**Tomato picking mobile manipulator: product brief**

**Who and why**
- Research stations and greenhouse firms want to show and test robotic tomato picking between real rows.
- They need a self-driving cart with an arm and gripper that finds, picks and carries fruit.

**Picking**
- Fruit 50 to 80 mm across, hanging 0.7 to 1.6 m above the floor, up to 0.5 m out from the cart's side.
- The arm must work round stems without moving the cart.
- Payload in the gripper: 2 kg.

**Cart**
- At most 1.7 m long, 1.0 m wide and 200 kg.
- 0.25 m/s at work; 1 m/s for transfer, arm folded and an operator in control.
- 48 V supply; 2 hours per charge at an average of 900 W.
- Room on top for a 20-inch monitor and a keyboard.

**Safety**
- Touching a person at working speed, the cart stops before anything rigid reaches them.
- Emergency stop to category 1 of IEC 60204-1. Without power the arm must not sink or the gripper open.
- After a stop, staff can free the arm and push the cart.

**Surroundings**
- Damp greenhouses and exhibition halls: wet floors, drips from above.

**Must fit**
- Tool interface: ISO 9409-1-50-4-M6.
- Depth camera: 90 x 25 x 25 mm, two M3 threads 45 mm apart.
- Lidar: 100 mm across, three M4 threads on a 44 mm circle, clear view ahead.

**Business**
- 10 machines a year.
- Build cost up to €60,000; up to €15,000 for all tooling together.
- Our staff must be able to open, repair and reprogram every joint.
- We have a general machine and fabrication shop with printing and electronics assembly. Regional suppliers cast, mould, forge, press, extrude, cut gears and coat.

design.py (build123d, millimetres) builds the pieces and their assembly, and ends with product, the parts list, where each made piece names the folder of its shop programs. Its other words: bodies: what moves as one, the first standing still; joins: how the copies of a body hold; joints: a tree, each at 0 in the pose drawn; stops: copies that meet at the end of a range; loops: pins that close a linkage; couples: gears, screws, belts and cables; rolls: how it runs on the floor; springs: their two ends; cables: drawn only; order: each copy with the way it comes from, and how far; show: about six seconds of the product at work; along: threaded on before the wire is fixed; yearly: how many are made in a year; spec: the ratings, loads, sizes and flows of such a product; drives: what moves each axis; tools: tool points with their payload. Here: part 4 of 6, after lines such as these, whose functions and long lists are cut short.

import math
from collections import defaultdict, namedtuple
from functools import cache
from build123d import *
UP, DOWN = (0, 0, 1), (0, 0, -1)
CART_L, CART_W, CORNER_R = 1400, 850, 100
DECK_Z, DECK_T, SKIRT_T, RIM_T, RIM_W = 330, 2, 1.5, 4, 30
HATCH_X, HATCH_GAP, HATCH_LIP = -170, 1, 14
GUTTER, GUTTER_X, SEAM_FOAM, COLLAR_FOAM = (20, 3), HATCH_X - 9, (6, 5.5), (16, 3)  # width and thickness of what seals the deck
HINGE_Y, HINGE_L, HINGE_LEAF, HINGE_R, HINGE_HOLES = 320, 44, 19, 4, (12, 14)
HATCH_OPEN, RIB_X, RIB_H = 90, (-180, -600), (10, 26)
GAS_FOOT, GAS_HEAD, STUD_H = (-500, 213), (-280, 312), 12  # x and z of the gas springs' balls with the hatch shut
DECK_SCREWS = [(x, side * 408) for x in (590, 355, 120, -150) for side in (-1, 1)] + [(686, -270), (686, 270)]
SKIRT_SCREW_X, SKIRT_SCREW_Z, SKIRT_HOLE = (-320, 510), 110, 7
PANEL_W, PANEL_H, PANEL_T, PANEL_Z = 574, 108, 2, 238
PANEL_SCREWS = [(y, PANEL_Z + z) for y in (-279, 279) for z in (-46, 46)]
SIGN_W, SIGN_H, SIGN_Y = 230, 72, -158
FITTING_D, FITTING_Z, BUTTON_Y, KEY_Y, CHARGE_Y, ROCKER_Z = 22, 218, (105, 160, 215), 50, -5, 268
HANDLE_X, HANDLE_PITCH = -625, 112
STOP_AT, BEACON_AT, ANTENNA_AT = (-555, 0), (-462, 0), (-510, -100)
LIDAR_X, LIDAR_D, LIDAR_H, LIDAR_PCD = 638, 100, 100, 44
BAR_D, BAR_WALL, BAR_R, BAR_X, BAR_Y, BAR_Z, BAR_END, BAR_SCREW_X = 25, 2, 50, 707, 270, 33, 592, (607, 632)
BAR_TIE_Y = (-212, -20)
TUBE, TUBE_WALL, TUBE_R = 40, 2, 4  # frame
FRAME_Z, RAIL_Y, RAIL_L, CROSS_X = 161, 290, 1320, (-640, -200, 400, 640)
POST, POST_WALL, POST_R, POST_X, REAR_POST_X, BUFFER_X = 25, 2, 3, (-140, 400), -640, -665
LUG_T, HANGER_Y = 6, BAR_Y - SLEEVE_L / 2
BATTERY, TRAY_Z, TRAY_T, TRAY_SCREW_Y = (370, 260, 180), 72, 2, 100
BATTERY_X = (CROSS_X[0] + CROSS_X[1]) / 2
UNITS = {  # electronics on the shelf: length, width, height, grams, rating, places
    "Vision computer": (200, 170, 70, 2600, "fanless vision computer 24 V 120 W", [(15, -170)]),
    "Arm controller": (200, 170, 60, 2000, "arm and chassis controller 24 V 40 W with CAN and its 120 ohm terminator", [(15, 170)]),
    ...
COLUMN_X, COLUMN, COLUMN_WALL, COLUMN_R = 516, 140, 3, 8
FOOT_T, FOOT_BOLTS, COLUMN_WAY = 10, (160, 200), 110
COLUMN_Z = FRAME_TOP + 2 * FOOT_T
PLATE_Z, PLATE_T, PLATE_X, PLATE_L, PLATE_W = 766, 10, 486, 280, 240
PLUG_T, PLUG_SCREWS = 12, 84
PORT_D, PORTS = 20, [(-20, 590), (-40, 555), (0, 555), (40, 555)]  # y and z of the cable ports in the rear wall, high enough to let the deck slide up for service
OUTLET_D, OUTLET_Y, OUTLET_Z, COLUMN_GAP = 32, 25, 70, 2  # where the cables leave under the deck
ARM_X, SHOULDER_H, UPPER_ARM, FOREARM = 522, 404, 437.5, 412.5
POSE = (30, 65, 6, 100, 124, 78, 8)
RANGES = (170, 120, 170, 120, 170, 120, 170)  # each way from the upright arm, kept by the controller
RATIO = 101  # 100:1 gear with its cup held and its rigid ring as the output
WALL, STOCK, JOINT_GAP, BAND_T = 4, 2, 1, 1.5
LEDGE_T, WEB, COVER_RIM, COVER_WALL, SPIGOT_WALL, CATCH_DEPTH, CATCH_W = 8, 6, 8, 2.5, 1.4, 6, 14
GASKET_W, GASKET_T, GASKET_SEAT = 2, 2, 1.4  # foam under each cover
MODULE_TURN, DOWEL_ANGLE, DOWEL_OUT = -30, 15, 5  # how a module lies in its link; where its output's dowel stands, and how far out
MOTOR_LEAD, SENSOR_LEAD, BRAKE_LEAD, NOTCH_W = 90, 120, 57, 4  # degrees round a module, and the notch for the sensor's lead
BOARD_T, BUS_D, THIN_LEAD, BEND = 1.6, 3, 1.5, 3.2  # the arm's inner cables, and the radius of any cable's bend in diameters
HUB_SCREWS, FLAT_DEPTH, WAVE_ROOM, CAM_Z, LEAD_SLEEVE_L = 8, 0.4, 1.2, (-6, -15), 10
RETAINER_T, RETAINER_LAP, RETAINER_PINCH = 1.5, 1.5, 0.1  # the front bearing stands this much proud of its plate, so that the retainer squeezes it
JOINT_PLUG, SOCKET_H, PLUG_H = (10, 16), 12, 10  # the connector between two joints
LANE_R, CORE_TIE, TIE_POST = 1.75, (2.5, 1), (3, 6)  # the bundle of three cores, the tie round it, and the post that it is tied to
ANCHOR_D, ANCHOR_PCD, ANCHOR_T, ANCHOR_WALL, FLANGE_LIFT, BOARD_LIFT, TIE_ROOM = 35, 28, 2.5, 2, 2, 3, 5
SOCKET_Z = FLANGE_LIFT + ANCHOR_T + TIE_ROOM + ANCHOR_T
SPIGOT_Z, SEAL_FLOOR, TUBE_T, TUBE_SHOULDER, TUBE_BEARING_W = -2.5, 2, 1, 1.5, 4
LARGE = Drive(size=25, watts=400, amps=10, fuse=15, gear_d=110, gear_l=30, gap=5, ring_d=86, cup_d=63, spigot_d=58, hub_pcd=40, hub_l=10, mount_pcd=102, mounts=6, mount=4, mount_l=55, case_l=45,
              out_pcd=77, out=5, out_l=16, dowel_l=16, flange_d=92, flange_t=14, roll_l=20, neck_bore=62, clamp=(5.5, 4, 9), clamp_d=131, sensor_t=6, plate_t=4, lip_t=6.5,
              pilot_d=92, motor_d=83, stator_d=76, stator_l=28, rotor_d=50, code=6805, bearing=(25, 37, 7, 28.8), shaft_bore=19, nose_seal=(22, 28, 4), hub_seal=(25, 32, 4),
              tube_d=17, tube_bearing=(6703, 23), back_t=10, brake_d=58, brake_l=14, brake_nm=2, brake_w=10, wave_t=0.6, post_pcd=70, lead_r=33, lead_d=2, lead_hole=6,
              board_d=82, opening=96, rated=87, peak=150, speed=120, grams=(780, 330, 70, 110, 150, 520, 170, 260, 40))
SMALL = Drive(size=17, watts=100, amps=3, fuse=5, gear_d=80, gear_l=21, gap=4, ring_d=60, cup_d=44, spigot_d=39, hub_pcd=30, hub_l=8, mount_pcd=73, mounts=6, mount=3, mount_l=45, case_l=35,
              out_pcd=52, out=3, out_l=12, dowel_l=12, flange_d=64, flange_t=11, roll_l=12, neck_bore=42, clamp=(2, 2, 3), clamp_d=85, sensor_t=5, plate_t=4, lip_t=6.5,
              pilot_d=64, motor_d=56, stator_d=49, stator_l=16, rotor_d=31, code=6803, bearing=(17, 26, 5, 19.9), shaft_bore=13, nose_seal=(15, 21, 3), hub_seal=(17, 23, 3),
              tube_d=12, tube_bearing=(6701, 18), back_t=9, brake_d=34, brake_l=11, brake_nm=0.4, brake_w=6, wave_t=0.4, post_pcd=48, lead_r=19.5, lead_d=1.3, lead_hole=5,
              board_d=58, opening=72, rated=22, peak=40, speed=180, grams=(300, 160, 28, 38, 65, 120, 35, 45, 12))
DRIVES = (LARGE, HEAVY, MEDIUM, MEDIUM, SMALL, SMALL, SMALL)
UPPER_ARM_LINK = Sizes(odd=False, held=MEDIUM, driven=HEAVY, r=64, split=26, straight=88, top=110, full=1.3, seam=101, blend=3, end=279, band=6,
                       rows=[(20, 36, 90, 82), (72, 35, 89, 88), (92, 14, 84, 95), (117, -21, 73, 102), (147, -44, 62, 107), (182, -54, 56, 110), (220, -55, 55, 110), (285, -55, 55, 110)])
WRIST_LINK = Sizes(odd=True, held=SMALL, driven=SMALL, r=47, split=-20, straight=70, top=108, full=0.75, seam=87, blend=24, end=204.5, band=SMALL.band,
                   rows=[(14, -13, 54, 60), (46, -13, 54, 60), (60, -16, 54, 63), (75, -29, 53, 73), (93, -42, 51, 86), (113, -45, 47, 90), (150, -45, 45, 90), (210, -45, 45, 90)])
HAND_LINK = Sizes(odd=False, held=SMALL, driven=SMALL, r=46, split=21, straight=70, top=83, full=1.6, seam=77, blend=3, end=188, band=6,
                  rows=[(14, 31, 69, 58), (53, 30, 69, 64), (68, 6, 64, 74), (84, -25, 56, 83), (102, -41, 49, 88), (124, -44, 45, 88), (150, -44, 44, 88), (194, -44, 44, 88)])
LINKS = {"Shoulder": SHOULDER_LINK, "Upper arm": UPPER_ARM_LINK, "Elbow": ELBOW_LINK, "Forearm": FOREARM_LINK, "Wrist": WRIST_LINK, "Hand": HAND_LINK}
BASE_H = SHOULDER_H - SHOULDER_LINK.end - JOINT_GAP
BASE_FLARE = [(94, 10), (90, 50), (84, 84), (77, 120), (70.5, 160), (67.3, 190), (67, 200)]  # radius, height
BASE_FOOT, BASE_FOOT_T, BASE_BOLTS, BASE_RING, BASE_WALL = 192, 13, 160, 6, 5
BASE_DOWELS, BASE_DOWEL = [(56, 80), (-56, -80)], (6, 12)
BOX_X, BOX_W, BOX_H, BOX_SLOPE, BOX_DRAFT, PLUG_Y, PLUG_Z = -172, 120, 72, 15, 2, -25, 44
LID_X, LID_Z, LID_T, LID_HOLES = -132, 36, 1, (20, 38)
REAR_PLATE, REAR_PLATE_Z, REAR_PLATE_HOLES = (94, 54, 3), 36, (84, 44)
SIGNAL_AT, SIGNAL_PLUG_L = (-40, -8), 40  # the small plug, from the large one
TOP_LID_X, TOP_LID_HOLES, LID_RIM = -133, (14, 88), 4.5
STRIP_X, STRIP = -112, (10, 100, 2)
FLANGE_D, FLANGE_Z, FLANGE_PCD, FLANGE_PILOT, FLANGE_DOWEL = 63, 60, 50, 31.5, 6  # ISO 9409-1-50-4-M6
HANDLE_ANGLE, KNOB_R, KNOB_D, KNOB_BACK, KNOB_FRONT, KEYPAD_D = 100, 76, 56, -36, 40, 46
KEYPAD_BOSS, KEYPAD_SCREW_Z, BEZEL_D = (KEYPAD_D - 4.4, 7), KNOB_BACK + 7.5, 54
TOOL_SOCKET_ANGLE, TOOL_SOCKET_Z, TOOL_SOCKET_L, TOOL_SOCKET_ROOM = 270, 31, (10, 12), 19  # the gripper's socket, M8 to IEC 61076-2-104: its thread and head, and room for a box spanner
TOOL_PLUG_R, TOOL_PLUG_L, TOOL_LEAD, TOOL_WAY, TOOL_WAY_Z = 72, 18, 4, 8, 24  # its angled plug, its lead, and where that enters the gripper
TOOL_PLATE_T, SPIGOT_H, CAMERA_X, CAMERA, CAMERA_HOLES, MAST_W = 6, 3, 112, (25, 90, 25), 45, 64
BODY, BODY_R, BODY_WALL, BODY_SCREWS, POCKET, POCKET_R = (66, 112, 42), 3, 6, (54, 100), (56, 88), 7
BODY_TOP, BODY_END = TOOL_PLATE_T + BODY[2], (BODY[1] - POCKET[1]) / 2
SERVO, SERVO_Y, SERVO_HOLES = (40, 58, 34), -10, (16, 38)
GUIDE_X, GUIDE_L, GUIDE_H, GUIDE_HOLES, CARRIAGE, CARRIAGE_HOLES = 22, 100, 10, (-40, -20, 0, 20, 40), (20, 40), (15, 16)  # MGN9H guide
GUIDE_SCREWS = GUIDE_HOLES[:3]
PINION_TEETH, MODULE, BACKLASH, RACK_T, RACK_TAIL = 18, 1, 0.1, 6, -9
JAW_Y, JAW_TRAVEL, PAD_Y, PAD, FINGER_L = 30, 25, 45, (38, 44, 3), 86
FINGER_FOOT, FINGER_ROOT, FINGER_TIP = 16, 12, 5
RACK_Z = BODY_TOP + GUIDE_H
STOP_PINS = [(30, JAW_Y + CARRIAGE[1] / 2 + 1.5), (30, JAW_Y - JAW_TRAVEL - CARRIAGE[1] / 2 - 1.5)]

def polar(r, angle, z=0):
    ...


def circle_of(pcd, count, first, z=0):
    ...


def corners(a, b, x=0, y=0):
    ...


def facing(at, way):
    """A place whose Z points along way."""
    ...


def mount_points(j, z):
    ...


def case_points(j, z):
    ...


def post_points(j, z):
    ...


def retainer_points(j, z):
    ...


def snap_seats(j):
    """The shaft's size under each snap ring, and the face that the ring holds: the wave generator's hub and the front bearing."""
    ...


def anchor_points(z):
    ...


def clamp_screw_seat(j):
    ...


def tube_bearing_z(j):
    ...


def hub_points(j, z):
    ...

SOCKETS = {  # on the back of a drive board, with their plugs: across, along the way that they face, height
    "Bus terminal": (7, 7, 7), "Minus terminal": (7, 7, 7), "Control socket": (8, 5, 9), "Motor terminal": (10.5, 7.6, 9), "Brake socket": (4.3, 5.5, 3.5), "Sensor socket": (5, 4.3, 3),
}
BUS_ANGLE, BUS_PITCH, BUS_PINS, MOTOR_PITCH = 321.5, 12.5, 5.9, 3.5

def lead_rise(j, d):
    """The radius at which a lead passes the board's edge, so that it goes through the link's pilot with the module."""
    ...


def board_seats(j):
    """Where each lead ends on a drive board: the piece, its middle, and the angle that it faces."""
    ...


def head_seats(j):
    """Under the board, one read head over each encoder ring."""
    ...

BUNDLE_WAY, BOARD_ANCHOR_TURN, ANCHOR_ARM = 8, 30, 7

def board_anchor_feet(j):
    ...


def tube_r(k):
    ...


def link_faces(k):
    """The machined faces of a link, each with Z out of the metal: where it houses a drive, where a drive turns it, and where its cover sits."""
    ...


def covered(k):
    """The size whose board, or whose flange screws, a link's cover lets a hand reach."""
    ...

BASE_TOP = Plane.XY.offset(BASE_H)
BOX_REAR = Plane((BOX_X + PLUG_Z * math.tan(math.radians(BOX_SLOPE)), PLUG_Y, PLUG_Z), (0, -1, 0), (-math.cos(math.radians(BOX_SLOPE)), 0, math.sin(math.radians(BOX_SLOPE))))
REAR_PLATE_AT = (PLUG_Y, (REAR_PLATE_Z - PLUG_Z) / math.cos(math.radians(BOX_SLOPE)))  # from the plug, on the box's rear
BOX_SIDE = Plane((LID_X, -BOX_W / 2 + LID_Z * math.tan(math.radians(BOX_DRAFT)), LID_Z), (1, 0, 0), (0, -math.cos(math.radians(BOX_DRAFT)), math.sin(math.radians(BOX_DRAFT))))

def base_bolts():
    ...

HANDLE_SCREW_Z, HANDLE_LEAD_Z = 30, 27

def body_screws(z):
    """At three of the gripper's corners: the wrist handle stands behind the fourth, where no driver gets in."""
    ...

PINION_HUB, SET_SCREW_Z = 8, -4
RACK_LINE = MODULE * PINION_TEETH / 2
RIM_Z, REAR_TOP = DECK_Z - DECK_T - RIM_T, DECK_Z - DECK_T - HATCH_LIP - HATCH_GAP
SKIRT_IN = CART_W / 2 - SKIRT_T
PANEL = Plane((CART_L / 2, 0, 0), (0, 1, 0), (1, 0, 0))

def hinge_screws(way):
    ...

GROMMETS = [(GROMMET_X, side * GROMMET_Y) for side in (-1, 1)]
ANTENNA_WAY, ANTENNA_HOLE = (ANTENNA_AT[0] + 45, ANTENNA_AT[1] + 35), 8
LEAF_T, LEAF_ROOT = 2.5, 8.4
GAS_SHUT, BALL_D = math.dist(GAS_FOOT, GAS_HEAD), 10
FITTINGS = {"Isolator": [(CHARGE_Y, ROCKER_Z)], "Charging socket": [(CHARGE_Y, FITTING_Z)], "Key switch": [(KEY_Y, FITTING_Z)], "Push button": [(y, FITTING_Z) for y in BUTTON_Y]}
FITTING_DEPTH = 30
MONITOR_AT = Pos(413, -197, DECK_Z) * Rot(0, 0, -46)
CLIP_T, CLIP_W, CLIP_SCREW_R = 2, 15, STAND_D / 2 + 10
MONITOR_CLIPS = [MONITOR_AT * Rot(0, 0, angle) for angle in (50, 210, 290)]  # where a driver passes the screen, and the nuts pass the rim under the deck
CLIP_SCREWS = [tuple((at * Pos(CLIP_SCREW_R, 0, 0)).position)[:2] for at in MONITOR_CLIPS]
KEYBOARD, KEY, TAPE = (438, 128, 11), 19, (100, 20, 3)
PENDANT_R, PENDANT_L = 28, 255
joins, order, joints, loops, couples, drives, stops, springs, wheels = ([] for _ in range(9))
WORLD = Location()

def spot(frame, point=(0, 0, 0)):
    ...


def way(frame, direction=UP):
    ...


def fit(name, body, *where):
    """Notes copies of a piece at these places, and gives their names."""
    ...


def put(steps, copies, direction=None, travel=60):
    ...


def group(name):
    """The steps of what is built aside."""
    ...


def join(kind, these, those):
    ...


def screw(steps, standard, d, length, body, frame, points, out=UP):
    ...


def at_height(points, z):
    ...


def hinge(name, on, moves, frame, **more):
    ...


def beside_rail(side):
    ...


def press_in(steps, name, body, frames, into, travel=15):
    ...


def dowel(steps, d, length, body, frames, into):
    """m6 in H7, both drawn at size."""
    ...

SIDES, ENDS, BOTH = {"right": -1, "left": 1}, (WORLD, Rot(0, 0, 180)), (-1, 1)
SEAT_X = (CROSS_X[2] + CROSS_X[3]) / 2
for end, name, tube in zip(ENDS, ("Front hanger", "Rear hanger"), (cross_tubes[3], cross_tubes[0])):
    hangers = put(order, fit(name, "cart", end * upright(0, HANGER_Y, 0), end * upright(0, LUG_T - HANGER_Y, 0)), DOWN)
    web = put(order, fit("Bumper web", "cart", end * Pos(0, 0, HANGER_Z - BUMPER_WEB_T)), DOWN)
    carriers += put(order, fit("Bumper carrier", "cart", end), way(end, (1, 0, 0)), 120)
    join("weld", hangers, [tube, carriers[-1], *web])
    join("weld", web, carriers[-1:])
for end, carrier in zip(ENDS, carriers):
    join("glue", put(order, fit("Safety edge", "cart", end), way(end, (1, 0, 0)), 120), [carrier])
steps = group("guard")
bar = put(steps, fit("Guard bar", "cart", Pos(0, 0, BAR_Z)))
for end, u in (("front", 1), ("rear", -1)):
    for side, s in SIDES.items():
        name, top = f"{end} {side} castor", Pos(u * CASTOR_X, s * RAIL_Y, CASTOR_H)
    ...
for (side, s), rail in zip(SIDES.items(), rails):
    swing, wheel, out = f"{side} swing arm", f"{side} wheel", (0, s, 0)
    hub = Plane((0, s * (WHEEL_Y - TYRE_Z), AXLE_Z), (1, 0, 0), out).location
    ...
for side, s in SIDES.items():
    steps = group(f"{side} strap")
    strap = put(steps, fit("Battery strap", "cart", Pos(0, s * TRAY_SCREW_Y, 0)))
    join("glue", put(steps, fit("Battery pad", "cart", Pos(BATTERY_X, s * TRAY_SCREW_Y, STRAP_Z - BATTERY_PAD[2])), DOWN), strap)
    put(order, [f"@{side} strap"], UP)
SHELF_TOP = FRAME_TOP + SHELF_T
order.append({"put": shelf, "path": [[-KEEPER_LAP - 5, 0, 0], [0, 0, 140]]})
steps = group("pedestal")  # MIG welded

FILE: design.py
foot = put(steps, fit("Pedestal foot", "cart", Pos(SEAT_X, 0, COLUMN_Z - FOOT_T)))
column = put(steps, fit("Column", "cart", Pos(COLUMN_X, 0, COLUMN_Z)), UP)
join("weld", column, foot + put(steps, fit("Column plug", "cart", Pos(COLUMN_X, 0, PLATE_Z - PLATE_T - PLUG_T)), UP))
outlets = fit("Outlet grommet", "cart", *[facing((COLUMN_X - COLUMN / 2, s * OUTLET_Y, COLUMN_Z + OUTLET_Z), (-1, 0, 0)) for s in BOTH])
join("snap", put(steps, outlets, (-1, 0, 0), 20), column)
put(order, ["@pedestal"], UP, 130)
screw(order, "ISO4762", 10, 20, "cart", WORLD, at_height(corners(*FOOT_BOLTS, SEAT_X), COLUMN_Z))

# ---------------------------------------------------------------- body shell, TIG welded
steps = group("shell")
skirts = put(steps, fit("Skirt right", "cart", WORLD))
front_rim = put(steps, fit("Front rim", "cart", Pos(0, 0, RIM_Z)), (0, 1, 0), 450)
rear_rim = put(steps, fit("Rear rim", "cart", Pos(0, 0, REAR_TOP - RIM_T)), (0, 1, 0), 450)
skirts = skirts + put(steps, fit("Skirt left", "cart", WORLD), (0, 1, 0), 450)
join("weld", skirts, front_rim + rear_rim)
join("weld", skirts[:1], skirts[1:])
gutter = put(steps, fit("Gutter", "cart", Pos(GUTTER_X, 0, RIM_Z - GUTTER[1])), DOWN)
join("weld", gutter, front_rim)
join("glue", gutter, put(steps, fit("Seam strip", "cart", Pos(GUTTER_X + 1, 0, RIM_Z)), UP))
for skirt, s in zip(skirts, BOTH):
    gussets = [Plane((u * (CART_L / 2 - CORNER_R - 2 - SKIRT_T / 2) + s * SKIRT_T / 2, s * SKIRT_IN, 0), (0, -s, 0), (-s, 0, 0)).location for u in BOTH]
    join("weld", [skirt], put(steps, fit("Skirt gusset", "cart", *gussets), DOWN))
    press_in(steps, "Clinch nut M3", "cart", [facing((CART_L / 2 - SKIRT_T, y, z), (-1, 0, 0)) for y, z in PANEL_SCREWS if y * s > 0], [skirt])
put(order, ["@shell"], UP, 700)
for s in BOTH:
    screw(order, "ISO7380", 5, 8, "cart", WORLD, [(x, s * CART_W / 2, SKIRT_SCREW_Z) for x in SKIRT_SCREW_X], (0, s, 0))
buffers = put(order, fit("Hatch buffer", "cart", *[Pos(BUFFER_X, s * 200, REAR_TOP) for s in BOTH]), UP)
join("glue", buffers, rear_rim)


def panel_fitting(steps, name, body, frames, sheet):
    fitting = put(steps, fit(name, body, *frames), way(frames[0]), FITTING_DEPTH + 5)
    put(steps, fit("Panel nut", body, *[f * Pos(0, 0, -sheet - 4) for f in frames]), way(frames[0], DOWN), FITTING_DEPTH + 5)
    return fitting


steps, PANEL_FACE = group("panel"), PANEL.offset(PANEL_T).location
panel = put(steps, fit("Front panel", "cart", PANEL.location))
join("glue", put(steps, fit("Sign plate", "cart", PANEL_FACE * Pos(SIGN_Y, PANEL_Z)), (1, 0, 0)), panel)
for name, points in FITTINGS.items():
    panel_fitting(steps, name, "cart", [PANEL_FACE * Pos(*p) for p in points], PANEL_T)
join("press", put(steps, fit("Socket cap", "cart", PANEL_FACE * Pos(CHARGE_Y, FITTING_Z)), (1, 0, 0)), ["Charging socket-1"])
put(order, ["@panel"], (1, 0, 0))
screw(order, "ISO7380", 3, 6, "cart", PANEL_FACE, at_height(PANEL_SCREWS, 0))

steps, LIDAR = group("deck"), Pos(LIDAR_X, 0, DECK_Z)
deck = put(steps, fit("Deck", "cart", Pos(0, 0, DECK_Z - DECK_T)))
press_in(steps, "Clinch nut M3", "cart", [facing((x, y, DECK_Z - DECK_T), DOWN) for x, y in CLIP_SCREWS], deck)
put(steps, fit("Lidar base", "cart", LIDAR) + fit("Lidar window", "cart", LIDAR) + fit("Lidar cap", "cart", LIDAR), UP)
screw(steps, "ISO7380", 4, 8, "cart", LIDAR, circle_of(LIDAR_PCD, 3, 0, -DECK_T), DOWN)
join("snap", put(steps, fit("Deck grommet", "cart", *[Pos(x, y, DECK_Z) for x, y in GROMMETS]), UP), deck)
join("glue", put(steps, fit("Column collar", "cart", Pos(COLUMN_X, 0, DECK_Z - DECK_T - COLLAR_FOAM[1])), DOWN), deck)
put(order, ["@deck"], UP, 450)
screw(order, "ISO7380", 4, 6, "cart", WORLD, at_height(DECK_SCREWS, DECK_Z))
join("snap", put(order, fit("Column grommet", "cart", *[facing((COLUMN_X - COLUMN / 2, y, z), (-1, 0, 0)) for y, z in PORTS]), (-1, 0, 0)), column)

steps = group("hatch")
hatch = put(steps, fit("Hatch", "hatch", Pos(0, 0, DECK_Z - DECK_T)))
join("weld", put(steps, fit("Hatch lip", "hatch", Pos(0, 0, DECK_Z - DECK_T - HATCH_LIP)), DOWN), hatch)
join("weld", put(steps, fit("Hatch rib", "hatch", *map(beside_rail, BOTH)), DOWN), hatch)
press_in(steps, "Clinch nut M3", "hatch", [facing((x, y, DECK_Z - DECK_T), DOWN) for x, y in hinge_screws(-1)], hatch)
join("snap", put(steps, fit("Antenna grommet", "hatch", Pos(*ANTENNA_WAY, DECK_Z)), UP), hatch)
put(steps, fit("Hatch handle", "hatch", Pos(HANDLE_X, 0, DECK_Z)), UP)
screw(steps, "ISO7380", 4, 8, "hatch", WORLD, [(HANDLE_X, s * HANDLE_PITCH / 2, DECK_Z - DECK_T) for s in BOTH], DOWN)
panel_fitting(steps, "Stop button", "hatch", [Pos(*STOP_AT, DECK_Z)], DECK_T)
panel_fitting(steps, "Beacon", "hatch", [Pos(*BEACON_AT, DECK_Z)], DECK_T)
put(order, ["@hatch"], UP)
for s in BOTH:
    knuckle = Pos(HATCH_X, s * HINGE_Y, DECK_Z + HINGE_R)
    put(order, fit("Hinge deck leaf", "cart", knuckle) + fit("Hinge hatch leaf", "hatch", knuckle), UP)
screw(order, "ISO10642", 3, 8, "cart", WORLD, at_height(hinge_screws(1), DECK_Z + LEAF_T))
screw(order, "ISO10642", 3, 6, "hatch", WORLD, at_height(hinge_screws(-1), DECK_Z + LEAF_T))
ANTENNA = Pos(*ANTENNA_AT, DECK_Z)
join("magnet", put(order, fit("Antenna magnet", "hatch", ANTENNA) + fit("Antenna", "hatch", ANTENNA), UP)[:1], hatch)
hinge("hatch", "cart", "hatch", facing((HATCH_X, 0, DECK_Z + HINGE_R), (0, 1, 0)), range=[0, HATCH_OPEN])
lid = joints[-1]
for side, s in SIDES.items():  # the gas springs hold the hatch open with 16 N m and end its swing; its weight keeps it shut
    rod, tube, out, y = f"{side} gas rod", f"{side} gas tube", (0, s, 0), s * (RAIL_Y + TUBE / 2 + LUG_T)
    foot, head = (Vector(x, y + s * STUD_H, z) for x, z in (GAS_FOOT, GAS_HEAD))
    line = Plane(foot, out, head - foot).location
    strut = fit("Gas spring rod", rod, line) + fit("Gas spring tube", tube, line)
    studs = fit("Ball stud", "cart", facing((foot.X, y, foot.Z), out)) + fit("Ball stud", "hatch", facing((head.X, y, head.Z), out))
    order.append({"put": strut + studs, "path": [[0, s * 40, 0], [-70, 0, 0], [0, 0, -320]]})  # fitted from above with the hatch open; this is its way with the hatch shut
    hinge(rod, "cart", rod, facing(foot, (0, 1, 0)))  # a ball that swings in one plane only
    joints.append({"name": tube, "type": "slide", "on": rod, "moves": tube, "at": spot(line, (0, 0, GAS_SHUT / 2)), "axis": way(line)})
    loops.append({"between": [tube, "hatch"], "at": list(head), "axis": [0, 1, 0]})
lid["holds_by"] = strut
stops += [{"joint": "hatch", "at": 0, "between": [hatch[0], buffers[0]]}, {"joint": "hatch", "at": HATCH_OPEN, "between": strut}]

# ---------------------------------------------------------------- arm
top_plate = put(order, fit("Top plate", "cart", Pos(PLATE_X, 0, PLATE_Z - PLATE_T)), UP)
screw(order, "ISO10642", 8, 20, "cart", WORLD, at_height(corners(PLUG_SCREWS, PLUG_SCREWS, COLUMN_X), PLATE_Z))
BASE = Pos(ARM_X, 0, PLATE_Z)
ARM_PLUG = BASE * BOX_REAR.offset(REAR_PLATE[2]).location
SIGNAL_PLUG = ARM_PLUG * Pos(*SIGNAL_AT)
dowel(order, *BASE_DOWEL, "cart", [BASE * Pos(x, y, -BASE_DOWEL[1] / 2) for x, y in BASE_DOWELS], top_plate)

frames = [BASE * Pos(0, 0, SHOULDER_H) * Rot(0, 0, POSE[0])]
for k, reach in ((1, UPPER_ARM), (3, FOREARM), (5, HAND_LINK.end)):
    frames.append(frames[-1] * Rot(0, POSE[k], 0))
    frames.append(frames[-1] * Pos(0, 0, reach) * Rot(0, 0, POSE[k + 1]))
link_places = [f * Plane((0, 0, 0), (0, 0, -1 if k.odd else 1), (-1, 0, 0)).location for f, k in zip(frames, LINKS.values())]
housings = [face * Rot(0, 0, MODULE_TURN) for face in [BASE * BASE_TOP.location] + [at * link_faces(k)["housing"].location for at, k in zip(link_places, LINKS.values())]]
outputs = [at * link_faces(k)["output"].location * Pos(0, 0, JOINT_GAP) * Rot(180, 0, 0) for at, k in zip(link_places, LINKS.values())] + [frames[6]]
LIMBS = ["cart", *(name.lower() for name in LINKS), "flange"]


def board_back(n):
    return housings[n] * Pos(0, 0, DRIVES[n].board_z - BOARD_T) * Rot(0, 0, BOARD_ANCHOR_TURN) * Rot(180, 0, 0)


def flange_face(n):
    return outputs[n] * Pos(0, 0, DRIVES[n].flange_t)


def mating_face(n):
    return flange_face(n) * Pos(0, 0, SOCKET_Z + SOCKET_H)


def build_drive(n):
    """Builds and wires joint module n aside. Only stator, rotor, cable tube, socket and the ring on the encoder hub are bonded; seals, bearings, gear, brake and encoders come off with a puller."""
    j, at, turn, fixed, moving = DRIVES[n], housings[n], outputs[n], LIMBS[n], LIMBS[n + 1]
    axis, rotor, front, rear, rolls = f"A{n + 1}", f"A{n + 1} rotor", way(at), way(at, DOWN), n % 2 == 0
    part = lambda name, body, place=at: fit(f"{name} {j.size}", body, place)
    shared = lambda name, body, place: fit(f"{name} {j.kin.size}", body, place)
    back = Pos(0, 0, j.back_z - j.kin.back_z)

    def snap_ring(steps, d, z):
        join("snap", put(steps, fit(f"Snap ring {d}", rotor, at * Pos(0, 0, z)), front, 5 - z), shaft)

    steps = group(f"{axis} fixed bearing")
    put(steps, part("Bearing plate", fixed))
    seat = at * Pos(0, 0, j.front_z)
    front_races = put(steps, shared("Bearing inner ring", rotor, seat) + shared("Bearing outer ring", fixed, seat), rear, 15)
    put(steps, shared("Bearing retainer", fixed, seat * Pos(0, 0, -RETAINER_T)), rear, 15)
    screw(steps, "ISO7380", 3, 8, fixed, seat, retainer_points(j, -RETAINER_T), DOWN)

    steps = group(rotor)
    shaft = put(steps, part("Motor shaft", rotor))
    magnets = put(steps, part("Rotor", rotor), front, 90)
    join("glue", shaft, magnets)
    put(steps, [f"@{axis} fixed bearing"], front, 65)  # pressed on by its inner ring
    snap_ring(steps, *snap_seats(j)[1])
    seat = at * Pos(0, 0, j.rear_z - j.width)
    races = put(steps, shared("Bearing inner ring", rotor, seat) + shared("Bearing outer ring", fixed, seat), rear)
    join("press", shaft, front_races[:1] + races[:1])

    steps = group(f"{axis} gear")
    output, cup, cam = part("Gear output", moving, turn), part("Flexspline", fixed), part("Wave generator", rotor)
    put(steps, part("Gear case", fixed) + output + cup + cam)
    press_in(steps, f"Hub seal {j.kin.size}", fixed, [at * facing((0, 0, j.gear_z + 1.5 + j.hub_seal[2]), DOWN)], cup)
    put(steps, part("Friction shim", fixed), rear)
    put(steps, part("Torque sensor", fixed), rear)
    screw(steps, "ISO10642", j.out, j.hub_l, fixed, at, hub_points(j, j.plate_z + 1.5), DOWN)
    join("press", shaft, cam)  # the flat drives it, the fit centres it, and a snap ring holds it against its shoulder

    steps = group(f"{axis} flange")
    flange = put(steps, part("Roll flange" if rolls else "Output flange", moving, turn))
    join("press", flange, put(steps, shared("Nose seal", moving, turn * Pos(0, 0, SEAL_FLOOR - j.nose_seal[2])), rear, 15))
    tube = put(steps, part("Cable tube", moving, turn), rear, 20)
    join("glue", flange, tube)
    press_in(steps, f"Cable bush {j.kin.size}", moving, [flange_face(n)], tube)
    length = j.dowel_l if rolls else 12
    dowel(steps, j.out, length, moving, [turn * Pos(polar(j.out_pcd / 2, DOWEL_ANGLE, 0 if rolls else j.flange_t + DOWEL_OUT - length))], flange)

    steps = group(f"{axis} encoder")
    hub = put(steps, shared("Encoder hub", rotor, at * back))
    join("glue", hub, put(steps, shared("Motor encoder ring", rotor, at * back), rear, 15))

    steps = group(f"{axis} board")
    board = put(steps, shared("Drive board", fixed, at * Pos(0, 0, j.board_z) * Rot(180, 0, 0)))
    join("solder", board, put(steps, fit("Read head", fixed, *[at * Pos(*s.at[:2], j.board_z) * Rot(0, 0, s.faces) for s in head_seats(j)]), front, 10))
    sockets = [fit(s.piece, fixed, at * Pos(*s.at[:2], j.board_z - BOARD_T) * Rot(0, 0, s.faces) * Rot(180, 0, 0))[0] for s in board_seats(j).values()]
    join("solder", board, put(steps, sockets, rear, 15))

    steps = group(f"{axis} drive")
    housing = put(steps, part("Motor housing", fixed))
    press_in(steps, f"Lead sleeve {j.lead_hole}", fixed, [at * facing(polar(j.lead_r, MOTOR_LEAD, j.back_z + LEAD_SLEEVE_L), DOWN)], housing)
    dowel(steps, j.mount, 12, fixed, [at * facing((j.mount_pcd / 2, 0, j.lip_z), DOWN)], housing)
    stator = put(steps, part("Stator", fixed), front)
    join("glue", housing, stator)
    put(steps, shared("Wave washer", fixed, at * Pos(0, 0, j.rear_z - j.width - WAVE_ROOM)), front, 70)
    put(steps, ["@" + rotor], front, 90)
    put(steps, [f"@{axis} gear"], front)
    screw(steps, "ISO4762", j.mount, j.case_l, fixed, at, case_points(j, -j.gap))
    snap_ring(steps, *snap_seats(j)[0])
    put(steps, shared("Brake", fixed, at * back) + shared("Brake disc", rotor, at * back), rear, 25)  # its hub slides on the flat
    put(steps, fit(f"Spacer M3x{j.post_l}", fixed, *[at * facing(p, DOWN) for p in post_points(j, j.back_z - 3)]), rear, 25)
    put(steps, [f"@{axis} encoder"], rear, 15)
    join("press", shaft, hub)
    put(steps, [f"@{axis} flange"], front, 145)
    if rolls:
        screw(steps, "ISO10642", j.out, j.roll_l, moving, turn, circle_of(j.out_pcd, 6, 0, j.face_z))
    else:
        screw(steps, "ISO4762", j.out, j.out_l, moving, turn, circle_of(j.out_pcd, 6, 0, j.flange_t - j.out - 0.5))
    seat = at * Pos(0, 0, tube_bearing_z(j))
    races = put(steps, shared("Tube bearing inner ring", moving, seat) + shared("Tube bearing outer ring", rotor, seat), rear, 15)
    join("press", tube, races[:1] + put(steps, shared("Output encoder ring", moving, turn * back), rear, 15))
    press_in(steps, f"Cable bush {j.kin.size}", moving, [turn * facing((0, 0, j.ring_z), DOWN)], tube)
    put(steps, [f"@{axis} board"], rear, 15)
    screw(steps, "ISO4762", 3, 6, fixed, board_back(n), [(j.post_pcd / 2, 0, 0)])

    anchors = put(steps, shared("Board anchor", fixed, board_back(n)), rear, 20)
    screw(steps, "ISO7380", 3, 12, fixed, board_back(n) * Pos(0, 0, BOARD_LIFT + ANCHOR_T), board_anchor_feet(j))
    anchors = anchors + put(steps, fit("Flange anchor", moving, flange_face(n)), front, 20)
    screw(steps, "ISO4762", 3, 10, moving, flange_face(n), anchor_points(FLANGE_LIFT + ANCHOR_T))
    join("glue", put(steps, fit("Joint socket", moving, mating_face(n)), front, 20), anchors[1:])
    for anchor, body, face, lift in zip(anchors, (fixed, moving), (board_back(n), flange_face(n)), (BOARD_LIFT, FLANGE_LIFT)):
        steps.append({"put": fit("Core tie", body, face * Pos(0, 0, lift + ANCHOR_T + 1)), "in_place": "tied"})
        join("tie", steps[-1]["put"], [anchor])

    hinge(axis, fixed, moving, at, range=[-RANGES[n] - POSE[n], RANGES[n] - POSE[n]])
    hinge(rotor, fixed, rotor, at)
    couples.append({"follows": rotor, "drive": axis, "ratio": RATIO, "between": cam + output, "unit": True})  # the teeth and the cam's oval aren't drawn
    drives.append({"joint": axis, "by": stator + magnets, "rated": j.rated, "peak": j.peak, "speed": j.speed, "brake": True})
    return flange


def mount_drive(steps, n):
    """A module's lead, with its plug, is drawn through the link ahead of it."""
    j = DRIVES[n]
    put(steps, [f"@A{n + 1} drive"], way(housings[n]), 140)
    screw(steps, "ISO4762", j.mount, j.mount_l, LIMBS[n], housings[n], mount_points(j, -j.gap))


def plug_in(n):
    """The next module's lead goes into the socket on joint n's flange: through the cover at a pitch joint, and with the link held off on the lead's slack at a roll joint."""
    put(order, fit("Joint plug", LIMBS[n + 1], mating_face(n)), way(outputs[n]), 10)
    join("press", order[-1]["put"], [f"Joint socket-{n + 1}"])


def fit_clamp(n, rims):
    """Two screws draw the half clamps together, and their cone presses the link's face on the flange's."""
    j, sides = DRIVES[n], [outputs[n] * Rot(0, 0, angle) for angle in (0, 180)]
    halves = [put(order, fit(f"Half clamp {j.size}", LIMBS[n + 1], side), way(side, (0, 1, 0)), j.clamp_d / 2 + 10)[0] for side in sides]
    for side in sides:
        screw(order, "ISO4762", j.out, 4 * j.out, LIMBS[n + 1], side, [clamp_screw_seat(j)], (0, 1, 0))
    join("clamp", halves, rims)
    return halves


def fit_band(n, seat):
    """The band seals a joint's gap, and covers a roll joint's clamp."""
    band = fit(f"Band A{n + 1}", LIMBS[n + 1], outputs[n])
    order.append({"put": band, "in_place": "wound"})  # an endless band, stretched over the link
    join("press", band, seat)  # it holds by its own stretch


drive_flange = build_drive(0)
steps = group("base")  # A1 is wired to the arm's plugs through the open underside
base = put(steps, fit("Arm base", "cart", BASE))
mount_drive(steps, 0)
put(steps, fit("Connector plate", "cart", BASE * BOX_REAR.location), way(ARM_PLUG))
screw(steps, "ISO7380", 3, 8, "cart", ARM_PLUG, at_height(corners(*REAR_PLATE_HOLES, *REAR_PLATE_AT), 0))
put(steps, fit("Arm plug", "cart", ARM_PLUG), way(ARM_PLUG))
put(steps, fit("Signal plug", "cart", SIGNAL_PLUG), way(ARM_PLUG))
put(steps, fit("Top lid", "cart", BASE * Pos(TOP_LID_X, 0, BOX_H)), UP)
screw(steps, "ISO7380", 3, 6, "cart", BASE, at_height(corners(*TOP_LID_HOLES, TOP_LID_X), BOX_H + LID_T))
join("glue", put(steps, fit("Status light", "cart", BASE * Pos(STRIP_X, 0, BOX_H)), UP), base)
put(steps, fit("Service lid", "cart", BASE * BOX_SIDE.location), way(BOX_SIDE.location))
screw(steps, "ISO7380", 3, 6, "cart", BASE * BOX_SIDE.location, at_height(corners(*LID_HOLES), LID_T))
put(order, ["@base"], UP)
put(order, fit("Washer M10", "cart", *[BASE * Pos(*p) for p in base_bolts()]), UP, 20)
screw(order, "ISO4762", 10, 25, "cart", BASE * Pos(0, 0, 2), base_bolts())
join("press", put(order, fit("Base ring", "cart", BASE * Pos(0, 0, BASE_H - BASE_RING)), UP, 30), base)  # stretched on

links = {}
for n, (name, k) in enumerate(LINKS.items()):
    j = DRIVES[n]
    links[name], next_flange = fit(f"{name} link", LIMBS[n + 1], link_places[n]), build_drive(n + 1)
    if k.odd:
        steps = group(f"{name} with drive")
        put(steps, links[name])
        mount_drive(steps, n + 1)
        plug_in(n)
        put(order, [f"@{name} with drive"], way(outputs[n]), 45)
        fit_band(n, fit_clamp(n, drive_flange + links[name]) + links[name])
    else:
        put(order, links[name], way(outputs[n]), 45)
        screw(order, "ISO4762", j.out, j.out_l, LIMBS[n + 1], outputs[n], circle_of(j.out_pcd, 6, 30, j.flange_t + WEB))
        fit_band(n, links[name])
        mount_drive(order, n + 1)
        plug_in(n)
    drive_flange = next_flange
flange = put(order, fit("Tool flange", "flange", frames[6]), way(frames[6]), 45)
fit_clamp(6, drive_flange + flange)
fit_band(6, flange)
for (name, k), at in zip(LINKS.items(), link_places):
    steps, body = group(f"{name} cover"), name.lower()
    cover = put(steps, fit(f"{name} cover", body, at))
    seat = at * link_faces(k)["cover"].offset(GASKET_SEAT - GASKET_T).location
    join("glue", cover, put(steps, fit(f"Cover gasket {covered(k).size}", body, seat), way(seat, DOWN), 15))
    put(order, [f"@{name} cover"], way(seat), 20)
    join("snap", cover, links[name])

HANDLE = frames[6] * Rot(0, 0, HANDLE_ANGLE)
handle = put(order, fit("Wrist handle", "flange", HANDLE), way(HANDLE), 110)
for angle in (120, 240):
    screw(order, "ISO4762", 3, 12, "flange", HANDLE, [polar(37, angle, HANDLE_SCREW_Z)], polar(1, angle))
KEYPAD = HANDLE * Pos(KNOB_R, 0, KNOB_BACK + 4) * Rot(180, 0, 0)
put(order, fit("Keypad", "flange", KEYPAD) + fit("Keypad bezel", "flange", KEYPAD), way(KEYPAD), 20)
screw(order, "ISO7380", 3, 10, "flange", HANDLE, [(KNOB_R, 1 - KNOB_D / 2, KEYPAD_SCREW_Z)], (0, -1, 0))
TOOL_SOCKET = frames[6] * Plane(polar(FLANGE_D / 2, TOOL_SOCKET_ANGLE, TOOL_SOCKET_Z), UP, polar(1, TOOL_SOCKET_ANGLE)).location
tool_socket = put(order, fit("Tool socket", "flange", TOOL_SOCKET), way(TOOL_SOCKET), 30)
plug_in(6)  # the leads of keypad and socket are drawn out of the flange's bore and latched in this plug

# ---------------------------------------------------------------- gripper and camera
TOOL = frames[6] * Pos(0, 0, FLANGE_Z)
AHEAD, JAWS = way(TOOL), {"left jaw": TOOL, "right jaw": TOOL * Rot(0, 0, 180)}
dowel(order, FLANGE_DOWEL, 12, "flange", [TOOL * Pos(FLANGE_PCD / 2, 0, -7)], flange)
put(order, fit("Tool plate", "flange", TOOL), AHEAD)

screw(order, "ISO10642", 6, 16, "flange", TOOL, circle_of(FLANGE_PCD, 4, 45, TOOL_PLATE_T))
EYE = TOOL * Pos(CAMERA_X, 0, TOOL_PLATE_T)
put(order, fit("Camera", "flange", EYE) + fit("Camera glass", "flange", EYE), AHEAD)
screw(order, "ISO4762", 3, 10, "flange", TOOL, [(CAMERA_X, s * CAMERA_HOLES / 2, 0) for s in BOTH], DOWN)

steps, SERVO_FACE = group("gripper"), TOOL * Pos(0, 0, BODY_TOP - BODY_WALL)  # a unit, which comes off by one plug and three screws from behind
gripper = put(steps, fit("Gripper body", "flange", TOOL))
join("snap", put(steps, fit("Tool grommet", "flange", TOOL * facing((0, -BODY[1] / 2, TOOL_WAY_Z), (0, -1, 0))), way(TOOL, (0, -1, 0)), 20), gripper)
servo = put(steps, fit("Gripper servo", "flange", SERVO_FACE) + fit("Servo shaft", "pinion", SERVO_FACE), way(TOOL, DOWN), 70)
screw(steps, "ISO4762", 2.5, 6, "flange", TOOL, at_height(corners(*SERVO_HOLES, y=SERVO_Y), BODY_TOP - 3))
pinion = put(steps, fit("Pinion", "pinion", TOOL * Pos(0, 0, RACK_Z)), AHEAD, 25)
screw(steps, "ISO4026", 4, 4, "pinion", TOOL, [(0, 6.5, RACK_Z + SET_SCREW_Z)], (0, 1, 0))
GRIP_TURN = round(math.degrees(JAW_TRAVEL / RACK_LINE), 2)
hinge("grip", "flange", "pinion", TOOL * facing((0, 0, RACK_Z), DOWN), range=[0, GRIP_TURN])
drives.append({"joint": "grip", "by": servo, "rated": 1.2, "peak": 2.4, "speed": 300, "brake": True})  # 66 N a jaw, which the brake keeps without power: the pads hold 40 N at a friction of 0.3
for jaw, at in JAWS.items():
    carriage = fit("Carriage", jaw, at * Pos(GUIDE_X, JAW_Y, BODY_TOP))
    rail = fit("Guide rail", "flange", at * Pos(GUIDE_X, 0, BODY_TOP))
    put(steps, rail + carriage, AHEAD, 25)
    screw(steps, "ISO4762", 3, 8, "flange", at, [(GUIDE_X, y, BODY_TOP + 3) for y in GUIDE_SCREWS])
    pins = dowel(steps, 3, 12, "flange", [at * Pos(x, y, BODY_TOP - 5) for x, y in STOP_PINS], gripper)
    rack = put(steps, fit("Rack", jaw, at * Pos(0, 0, RACK_Z)), AHEAD, 25)
    finger = put(steps, fit("Finger", jaw, at * Pos(0, 0, RACK_Z + RACK_T)), AHEAD, 25)
    screw(steps, "ISO4762", 3, 25, jaw, at, at_height(corners(*CARRIAGE_HOLES, GUIDE_X, JAW_Y), RACK_Z + RACK_T + FINGER_FOOT))
    pad = at * Plane((0, PAD_Y + PAD[2], RACK_Z + RACK_T + FINGER_L - PAD[1] / 2 - 1), (1, 0, 0), (0, -1, 0)).location
    join("glue", put(steps, fit("Finger pad", jaw, pad), way(pad), 10), finger)
    joints.append({"name": jaw, "type": "slide", "on": "flange", "moves": jaw, "at": spot(at, (GUIDE_X, JAW_Y, BODY_TOP + 4)), "axis": way(at, (0, -1, 0)), "range": [0, JAW_TRAVEL]})
    couples.append({"follows": jaw, "drive": "grip", "ratio": JAW_TRAVEL / GRIP_TURN, "between": rack + pinion})
    stops += [{"joint": jaw, "at": end, "between": [carriage[0], pin]} for end, pin in zip((0, JAW_TRAVEL), pins)]
put(order, ["@gripper"], AHEAD)
screw(order, "ISO10642", 4, 12, "flange", TOOL, body_screws(0), DOWN)
join("press", put(order, fit("Tool plug", "flange", TOOL_SOCKET * Pos(0, 0, TOOL_SOCKET_L[1])), way(TOOL_SOCKET), 15), tool_socket)

# ---------------------------------------------------------------- ties for the outer leads, and what lies on the deck
TIES = {"Base tie": ("cart", base, BASE * Pos(0, 0, 160) * Rot(0, 0, 50), BASE_FLARE[4][0]),
        "Upper arm tie": ("upper arm", links["Upper arm"], link_places[1] * Plane((232, 0, 0), (0, 1, 0), (1, 0, 0)).location, tube_r(UPPER_ARM_LINK)),
        "Wrist tie": ("wrist", links["Wrist"], link_places[4] * Plane((156, 0, 0), (0, 1, 0), (1, 0, 0)).location * Rot(0, 0, 35), tube_r(WRIST_LINK))}
BAR_TIES = [("Bar tie", ("cart", bar, Plane((BAR_X, y, BAR_Z), UP, (0, 1, 0)).location, BAR_D / 2)) for y in BAR_TIE_Y]
for name, (body, link, at, _) in [*TIES.items(), *BAR_TIES]:
    order.append({"put": fit(name, body, at), "in_place": "tied"})
    join("tie", order[-1]["put"], link)

KEYBOARD_AT, MOUSE_AT = Pos(93, -184, DECK_Z + TAPE[2]) * Rot(0, 0, -52), Pos(54, -342, DECK_Z) * Rot(0, 0, 44)
PENDANT_AT = Plane((-38, -318, DECK_Z + PENDANT_R), UP, polar(1, 108)).location
join("rests", put(order, fit("Monitor", "cart", MONITOR_AT) + fit("Monitor screen", "cart", MONITOR_AT), UP, 30)[:1], deck)
put(order, fit("Monitor clip", "cart", *MONITOR_CLIPS), UP, 30)  # they lap over the rim of the stand's foot
screw(order, "ISO7380", 3, 6, "cart", WORLD, at_height(CLIP_SCREWS, DECK_Z + CLIP_T))
join("rests", put(order, fit("Pendant", "cart", PENDANT_AT) + fit("Pendant collar", "cart", PENDANT_AT) + fit("Pendant button", "cart", PENDANT_AT), UP)[:1], deck)
tapes = put(order, fit("Keyboard tape", "cart", *[KEYBOARD_AT * Pos(s * 150, 0, -TAPE[2]) for s in BOTH]), UP, 30)
join("glue", tapes, deck + put(order, fit("Keyboard", "cart", KEYBOARD_AT), UP, 30))
join("rests", put(order, fit("Mouse", "cart", MOUSE_AT) + fit("Second phone", "cart", Pos(208, -154, DECK_Z) * Rot(0, 0, 126)), UP, 30), deck)
join("rests", put(order, fit("Phone", "hatch", Pos(-297, -90, DECK_Z) * Rot(0, 0, 20)), UP), hatch)


# ================================================================ wiring
# Rails
#   48 V, 60 A   battery (40 Ah, 58 V when full) -> main fuse -> main switch. All but the charging socket (10 A fuse) lies behind that switch, so its padlock makes the whole machine dead.
#                From it: two contactors in series -> branch block -> wheel drives and the arm's yellow cable (30 A fuse each); all return by the minus bars.
#                At a reset only the first contactor closes. The precharge relay lays the resistor across the second, passes the safety relay's current to its coil when the bus has reached 90%
#                (0.2 s for 3 mF), and takes the resistor out again; after 1 s it gives up. Above 60 V the chopper burns what the drives feed back, with the contactors open too
#   48 V, 3 A    brake rail: main switch -> supply fuse block -> safety relay -> branch block -> yellow cable -> logic and brake of each joint, status light, keypad and gripper; no motor can feed it.
#                The seven 48 V coils take 54 W to open and 14 W when held at half voltage, logic, light and keypad 25 W, the gripper 15 W: 2 A for 0.2 s, then 1.1 A. Its sockets bear 4 A and 250 V
#   48 V, 10 A   main switch -> supply fuse block -> isolator -> both converters: with it off, the contactors' coils have no supply either
#   24 V, 15 A   converter -> control fuse block -> vision computer (7.5 A), arm controller and release relay (3 A each), safety relay with the precharge relay, and each wheel drive's logic
#                and brake output (2 A each), network switch and lamps (1 A each); the beacon hangs on an output of the arm controller
#   12 V, 10 A   converter -> control fuse block -> monitor (3 A), and the lidar (2 A) by the spare pairs of its Ethernet lead, fed in at the network switch
#   12 V and 3.3 V, 0.3 A, on each drive board from the brake rail: gate driver, controller, read heads and torque sensor
# Loads (red leads and their black returns are single cores; every other cable holds all the cores of its load)
#   A1 to A7: stator, brake and torque sensor each have a lead to the joint's own drive board, which carries a read head for each encoder ring.
#     Two cores of 3.3 mm2 and a control cable (brake rail, its return, CAN) run from each board through its hollow shaft, tied at both ends, to the socket on its flange; the next joint's lead
#     is plugged in there. The cores' lugs lie in pairs under one screw, so no board carries another's current; the controller keeps the arm's draw under 30 A.
#     Only the control cable passes A7; its plug feeds the keypad and the tool socket, each by a lead of its own
#   the arm's CAN: the thin lead from the base's signal plug to the arm controller. The bus ends in 120 ohm there and in the keypad, so it stays terminated with the gripper off
#   wheels: one cable from each wheel drive takes motor and encoder; each brake has its own, from the release relay, which at rest passes on the drive's brake output.
#     The drives hang on the arm controller's CAN
#   camera: USB, strapped outside the arm, to the vision computer
# Stop: stop button, pendant, both safety edges and key switch open the safety relay. Its instant contacts are wired to the wheel drives' quick-stop inputs, which brake with 17 N m a wheel
#   (2 m/s2; a wet floor bears 18), and to the arm controller, which brakes the arm with its motors. After 0.6 s, when the cart stands even from full speed, the relay opens both contactors,
#   the wheel drives' STO and the brake rail, and every brake closes, the gripper's too. It takes a reset only if both mirror contacts are shut.
#   The second push button works through those mirror contacts, so only with the contactors open. While held it pulls the release relay, on 24 V: its make contact gives the brake rail alone,
#   so that the keypad frees one joint at a time, and its change-over pairs lay both wheel brakes on 24 V for pushing.
#   Before a board opens its brake for the keypad, it turns on its bridge's three lower switches, which short the motor's windings and slow the arm's fall.
#   The cart drives at 0.25 m/s; its full speed is given only while the arm is folded and the pendant's enabling switch is held
cables = []
JACKET = "black rubber"


def bends(body, frame, points, d):
    """A cable's way through these corners, each rounded to a little over three diameters."""
    path = [Vector(p) for p in points]
    ways = [(b - a).normalized() for a, b in zip(path, path[1:])]
    stations = [(path[0], ways[0])]
    for corner, a, b in zip(path[1:], ways, ways[1:]):
        reach = BEND * d * math.tan(math.radians(a.get_angle(b)) / 2)
        stations += [(corner - a * reach, a), (corner + b * reach, b)]
    stations.append((path[-1], ways[-1]))
    return [[body, spot(frame, p), way(frame, w)] for k, (p, w) in enumerate(stations) if not k or (p - stations[k - 1][0]).length > 0.5]


def slack(before, body, points, after):
    """A loose length between two fixed ways."""
    path = [Vector(p) for p in (before[-1][1], *points, after[0][1])]
    return before + [[body, list(b), list(((b - a).normalized() + (c - b).normalized()).normalized())] for a, b, c in zip(path, path[1:], path[2:])] + after


def station(body, frame, point, direction):
    return [[body, spot(frame, point), way(frame, Vector(direction).normalized())]]


def cable(d, way_points, finish=JACKET):
    cables.append({"d": d, "finish": finish, "through": way_points})


Core = namedtuple("Core", "inlet outlet finish lane side rise")  # lane: its angle in the bundle; side: its place in a plug; rise: the angle at which it passes a pitch joint's board
CORES = [Core("plus", "plus", "red rubber", 120, -4, 12), Core("minus", "minus", JACKET, 240, 0, 24), Core("control in", "control out", "grey rubber", 0, 4, 42)]
ARCH, BIGHT = BEND * BUS_D, 22


def over_board(j, point, height):
    return Vector(*tuple(point)[:2], j.board_z - BOARD_T - height)


def socket_top(j, name, above=0):
    seat = board_seats(j)[name]
    return over_board(j, seat.at, SOCKETS[seat.piece][2] + above)


def bus_out(n, core):
    """From board n in an arch to the board's anchor, and through the cable tube, in whose length the core twists, to the flange's anchor and its socket."""
    j, lane, top = DRIVES[n], polar(LANE_R, BOARD_ANCHOR_TURN + core.lane), BOARD_LIFT + ANCHOR_T + TIE_ROOM + ARCH
    start, (x, y, _) = socket_top(j, core.outlet), polar(LANE_R, core.lane)
    fixed = bends(LIMBS[n], housings[n], [start, over_board(j, start, top), over_board(j, lane, top), (*lane[:2], j.ring_z)], BUS_D)
    return fixed + bends(LIMBS[n + 1], flange_face(n), [(x, y, 0), (x, y, SOCKET_Z)], BUS_D)


def bus_in(n, core):
    """From the plug on the joint before, through the link that houses drive n, to its board. Where no cover lets a hand reach the plug, the lead has a bight of slack."""
    j, k, at = DRIVES[n], list(LINKS.values())[n - 1], link_places[n - 1]
    in_link = lambda p, frame=housings[n]: (at.inverse() * frame * Pos(p)).position
    side, end = Vector(0, 0, core.side), in_link(socket_top(j, core.inlet))
    plug = in_link((0, 0, PLUG_H), mating_face(n - 1)) + side
    if not k.odd:
        neck = Vector(k.r + 10, (k.rows[0][1] + k.rows[0][2]) / 2) + side
        return bends(LIMBS[n], at, [plug, plug + Vector(0, 1.8 * ARCH), neck, in_link(socket_top(j, core.inlet, 7)), end], BUS_D)
    y = k.split - j.ledge_z + LEDGE_T + 7
    bight = [plug + Vector(-ARCH - u, v) for u, v in ((1, 0), (1, -BIGHT), (BIGHT, -BIGHT), (BIGHT, y))]
    beside = lambda d, z: in_link(polar(max(d, j.board_d) / 2 + BUS_D / 2 + 1, core.rise, z))
    top = socket_top(j, core.inlet, ARCH)
    rise = [beside(j.motor_d, k.split - y), beside(j.motor_d, j.back_z), beside(j.board_d, j.ring_z), beside(j.board_d, top.Z)]
    return bends(LIMBS[n], at, [plug, *bight, *rise, in_link(top), end], BUS_D)


def to_socket(j, name, d, height, points, across=0):
    """On from these points, round the board's edge, into the mouth of a socket."""
    seat = board_seats(j)[name]
    side, mouth = Vector(polar(across, seat.faces + 90)), Vector(seat.at) + Vector(polar(SOCKETS[seat.piece][1] / 2, seat.faces))
    return [*points, over_board(j, points[-1], height), over_board(j, mouth + side, height)]


for core in CORES:
    inlet = [Vector(spot(ARM_PLUG, polar(2 * LANE_R, core.lane, z))) for z in (-9, -35)]
    end = Vector(spot(housings[0], socket_top(LARGE, core.inlet)))
    cable(BUS_D, bends("cart", WORLD, [*inlet, (end.X, end.Y, inlet[1].Z), end], BUS_D), core.finish)
    for n in range(6):
        cable(BUS_D, bus_out(n, core), core.finish)
        cable(BUS_D, bus_in(n + 1, core), core.finish)
cable(BUS_D, bus_out(6, CORES[2]), CORES[2].finish)
end = Vector(spot(housings[0], socket_top(LARGE, "control in")))
for frame, z, shift in ((SIGNAL_PLUG, -9, 2.3), (BASE * Pos(STRIP_X, 0, BOX_H), -BASE_WALL - 1, -2.3)):
    inlet = [Vector(spot(frame, (0, 0, z - run))) for run in (0, 15)]
    cable(THIN_LEAD, bends("cart", WORLD, [*inlet, (end.X, end.Y + shift, inlet[1].Z), end + Vector(0, shift)], THIN_LEAD), "blue rubber")
for n, j in enumerate(DRIVES):
    for k in (-1, 0, 1):
        lane = Vector(polar(j.lead_r, MOTOR_LEAD)) + Vector(polar(0.6 * j.lead_d, MOTOR_LEAD + 120 * k))
        rise = Vector(polar(lead_rise(j.kin, j.lead_d), MOTOR_LEAD, j.board_z + 2.5 * j.lead_d)) + Vector(polar(k * MOTOR_PITCH, MOTOR_LEAD + 90))
        phase = to_socket(j, "motor", j.lead_d, 3, [(lane.X, lane.Y, j.stator_z), (lane.X, lane.Y, j.back_z - 2.5), rise], k * MOTOR_PITCH)
        cable(j.lead_d, bends(LIMBS[n], housings[n], phase, j.lead_d), "red rubber")
    r = lead_rise(j.kin, THIN_LEAD)
    cable(THIN_LEAD, bends(LIMBS[n], housings[n], to_socket(j, "sensor", THIN_LEAD, 1.5, [polar(lead_rise(j, THIN_LEAD), SENSOR_LEAD, j.plate_z + 1.5)]), THIN_LEAD), "yellow rubber")
    cable(THIN_LEAD, bends(LIMBS[n], housings[n], to_socket(j, "brake", THIN_LEAD, 2, [polar(out, BRAKE_LEAD, j.back_z - 8) for out in (j.brake_d / 2, r)]), THIN_LEAD), "blue rubber")


def from_last_plug(angle, z, across, *onward):
    """A lead of 2 that turns back in the tool flange's bore, and goes out through its wall."""
    top, r = SMALL.flange_t + SOCKET_Z + SOCKET_H + PLUG_H, BEND * 2
    points = [(10.5 - 2 * r, across, top), (10.5 - 2 * r, across, top + r), (10.5, 0, top + r), (10.5, 0, z), *onward]
    cable(2, bends("flange", frames[6] * Rot(0, 0, angle), points, 2), "grey rubber")


from_last_plug(HANDLE_ANGLE, HANDLE_LEAD_Z, 3, (KNOB_R, 0, HANDLE_LEAD_Z), (KNOB_R, 0, KNOB_BACK + 4 + KEYPAD_BOSS[1]))
from_last_plug(TOOL_SOCKET_ANGLE, TOOL_SOCKET_Z, 3, (FLANGE_D / 2 - TOOL_SOCKET_L[0], 0, TOOL_SOCKET_Z))
cable(TOOL_LEAD, bends("flange", TOOL, [(0, -TOOL_PLUG_R, TOOL_SOCKET_Z + TOOL_PLUG_L - FLANGE_Z), (0, -TOOL_PLUG_R, TOOL_WAY_Z), (0, SERVO_Y - SERVO[1] / 2, TOOL_WAY_Z)], TOOL_LEAD))


def terminal(name, along, copy=0):
    x, y = UNITS[name][5][copy]
    return (x + along, y, SHELF_TOP + UNITS[name][2])


def down_to(end, level):
    return [(*end[:2], level), end]


def wire(d, start, end, level, finish=JACKET, via=()):
    """From one terminal up to a level under the deck, along, and down to another."""
    cable(d, bends("cart", WORLD, [start, (*start[:2], level), *at_height(via, level), *down_to(end, level)], d), finish)


for y, along, finish in ((30, 26, "red rubber"), (-30, 14, JACKET)):
    wire(7, (BATTERY_X + BATTERY[0] / 2 - 30, y, TRAY_Z + BATTERY[2] + 10), terminal("Fuse block", along), 290, finish)
for start, end in ((("Fuse block", -26), ("Main switch", 18)), (("Main switch", -18), ("Contactor", 18)), (("Contactor", -18), ("Contactor", 18, 1)), (("Contactor", -18, 1), ("Branch block", -36))):
    wire(7, terminal(*start), terminal(*end), 290, "red rubber")
wire(7, terminal("Fuse block", 4), terminal("Branch block", 36), 298)
wire(5, terminal("Main switch", -10), terminal("Supply fuse block", -20), 282, "red rubber")
wire(5, terminal("Fuse block", -4), terminal("Supply fuse block", -13), 274)
for start, end in ((("Contactor", 10, 1), ("Precharge relay", 20)), (("Precharge relay", 12), ("Precharge resistor", 10)), (("Precharge resistor", -10), ("Contactor", -10, 1)),
                   (("Contactor", -6, 1), ("Precharge relay", -20))):
    wire(3, terminal(*start), terminal(*end), 278, "red rubber")
for start, end in ((("Safety relay", -32), ("Contactor", 0)), (("Safety relay", -28), ("Precharge relay", -10)), (("Precharge relay", 0), ("Contactor", 0, 1))):
    wire(3, terminal(*start), terminal(*end), 286, "yellow rubber")
for along, finish in ((0, "red rubber"), (1, JACKET)):
    wire(5, terminal("Branch block", 22 + 6 * along), terminal("Brake chopper", -56 + 10 * along), 270, finish)
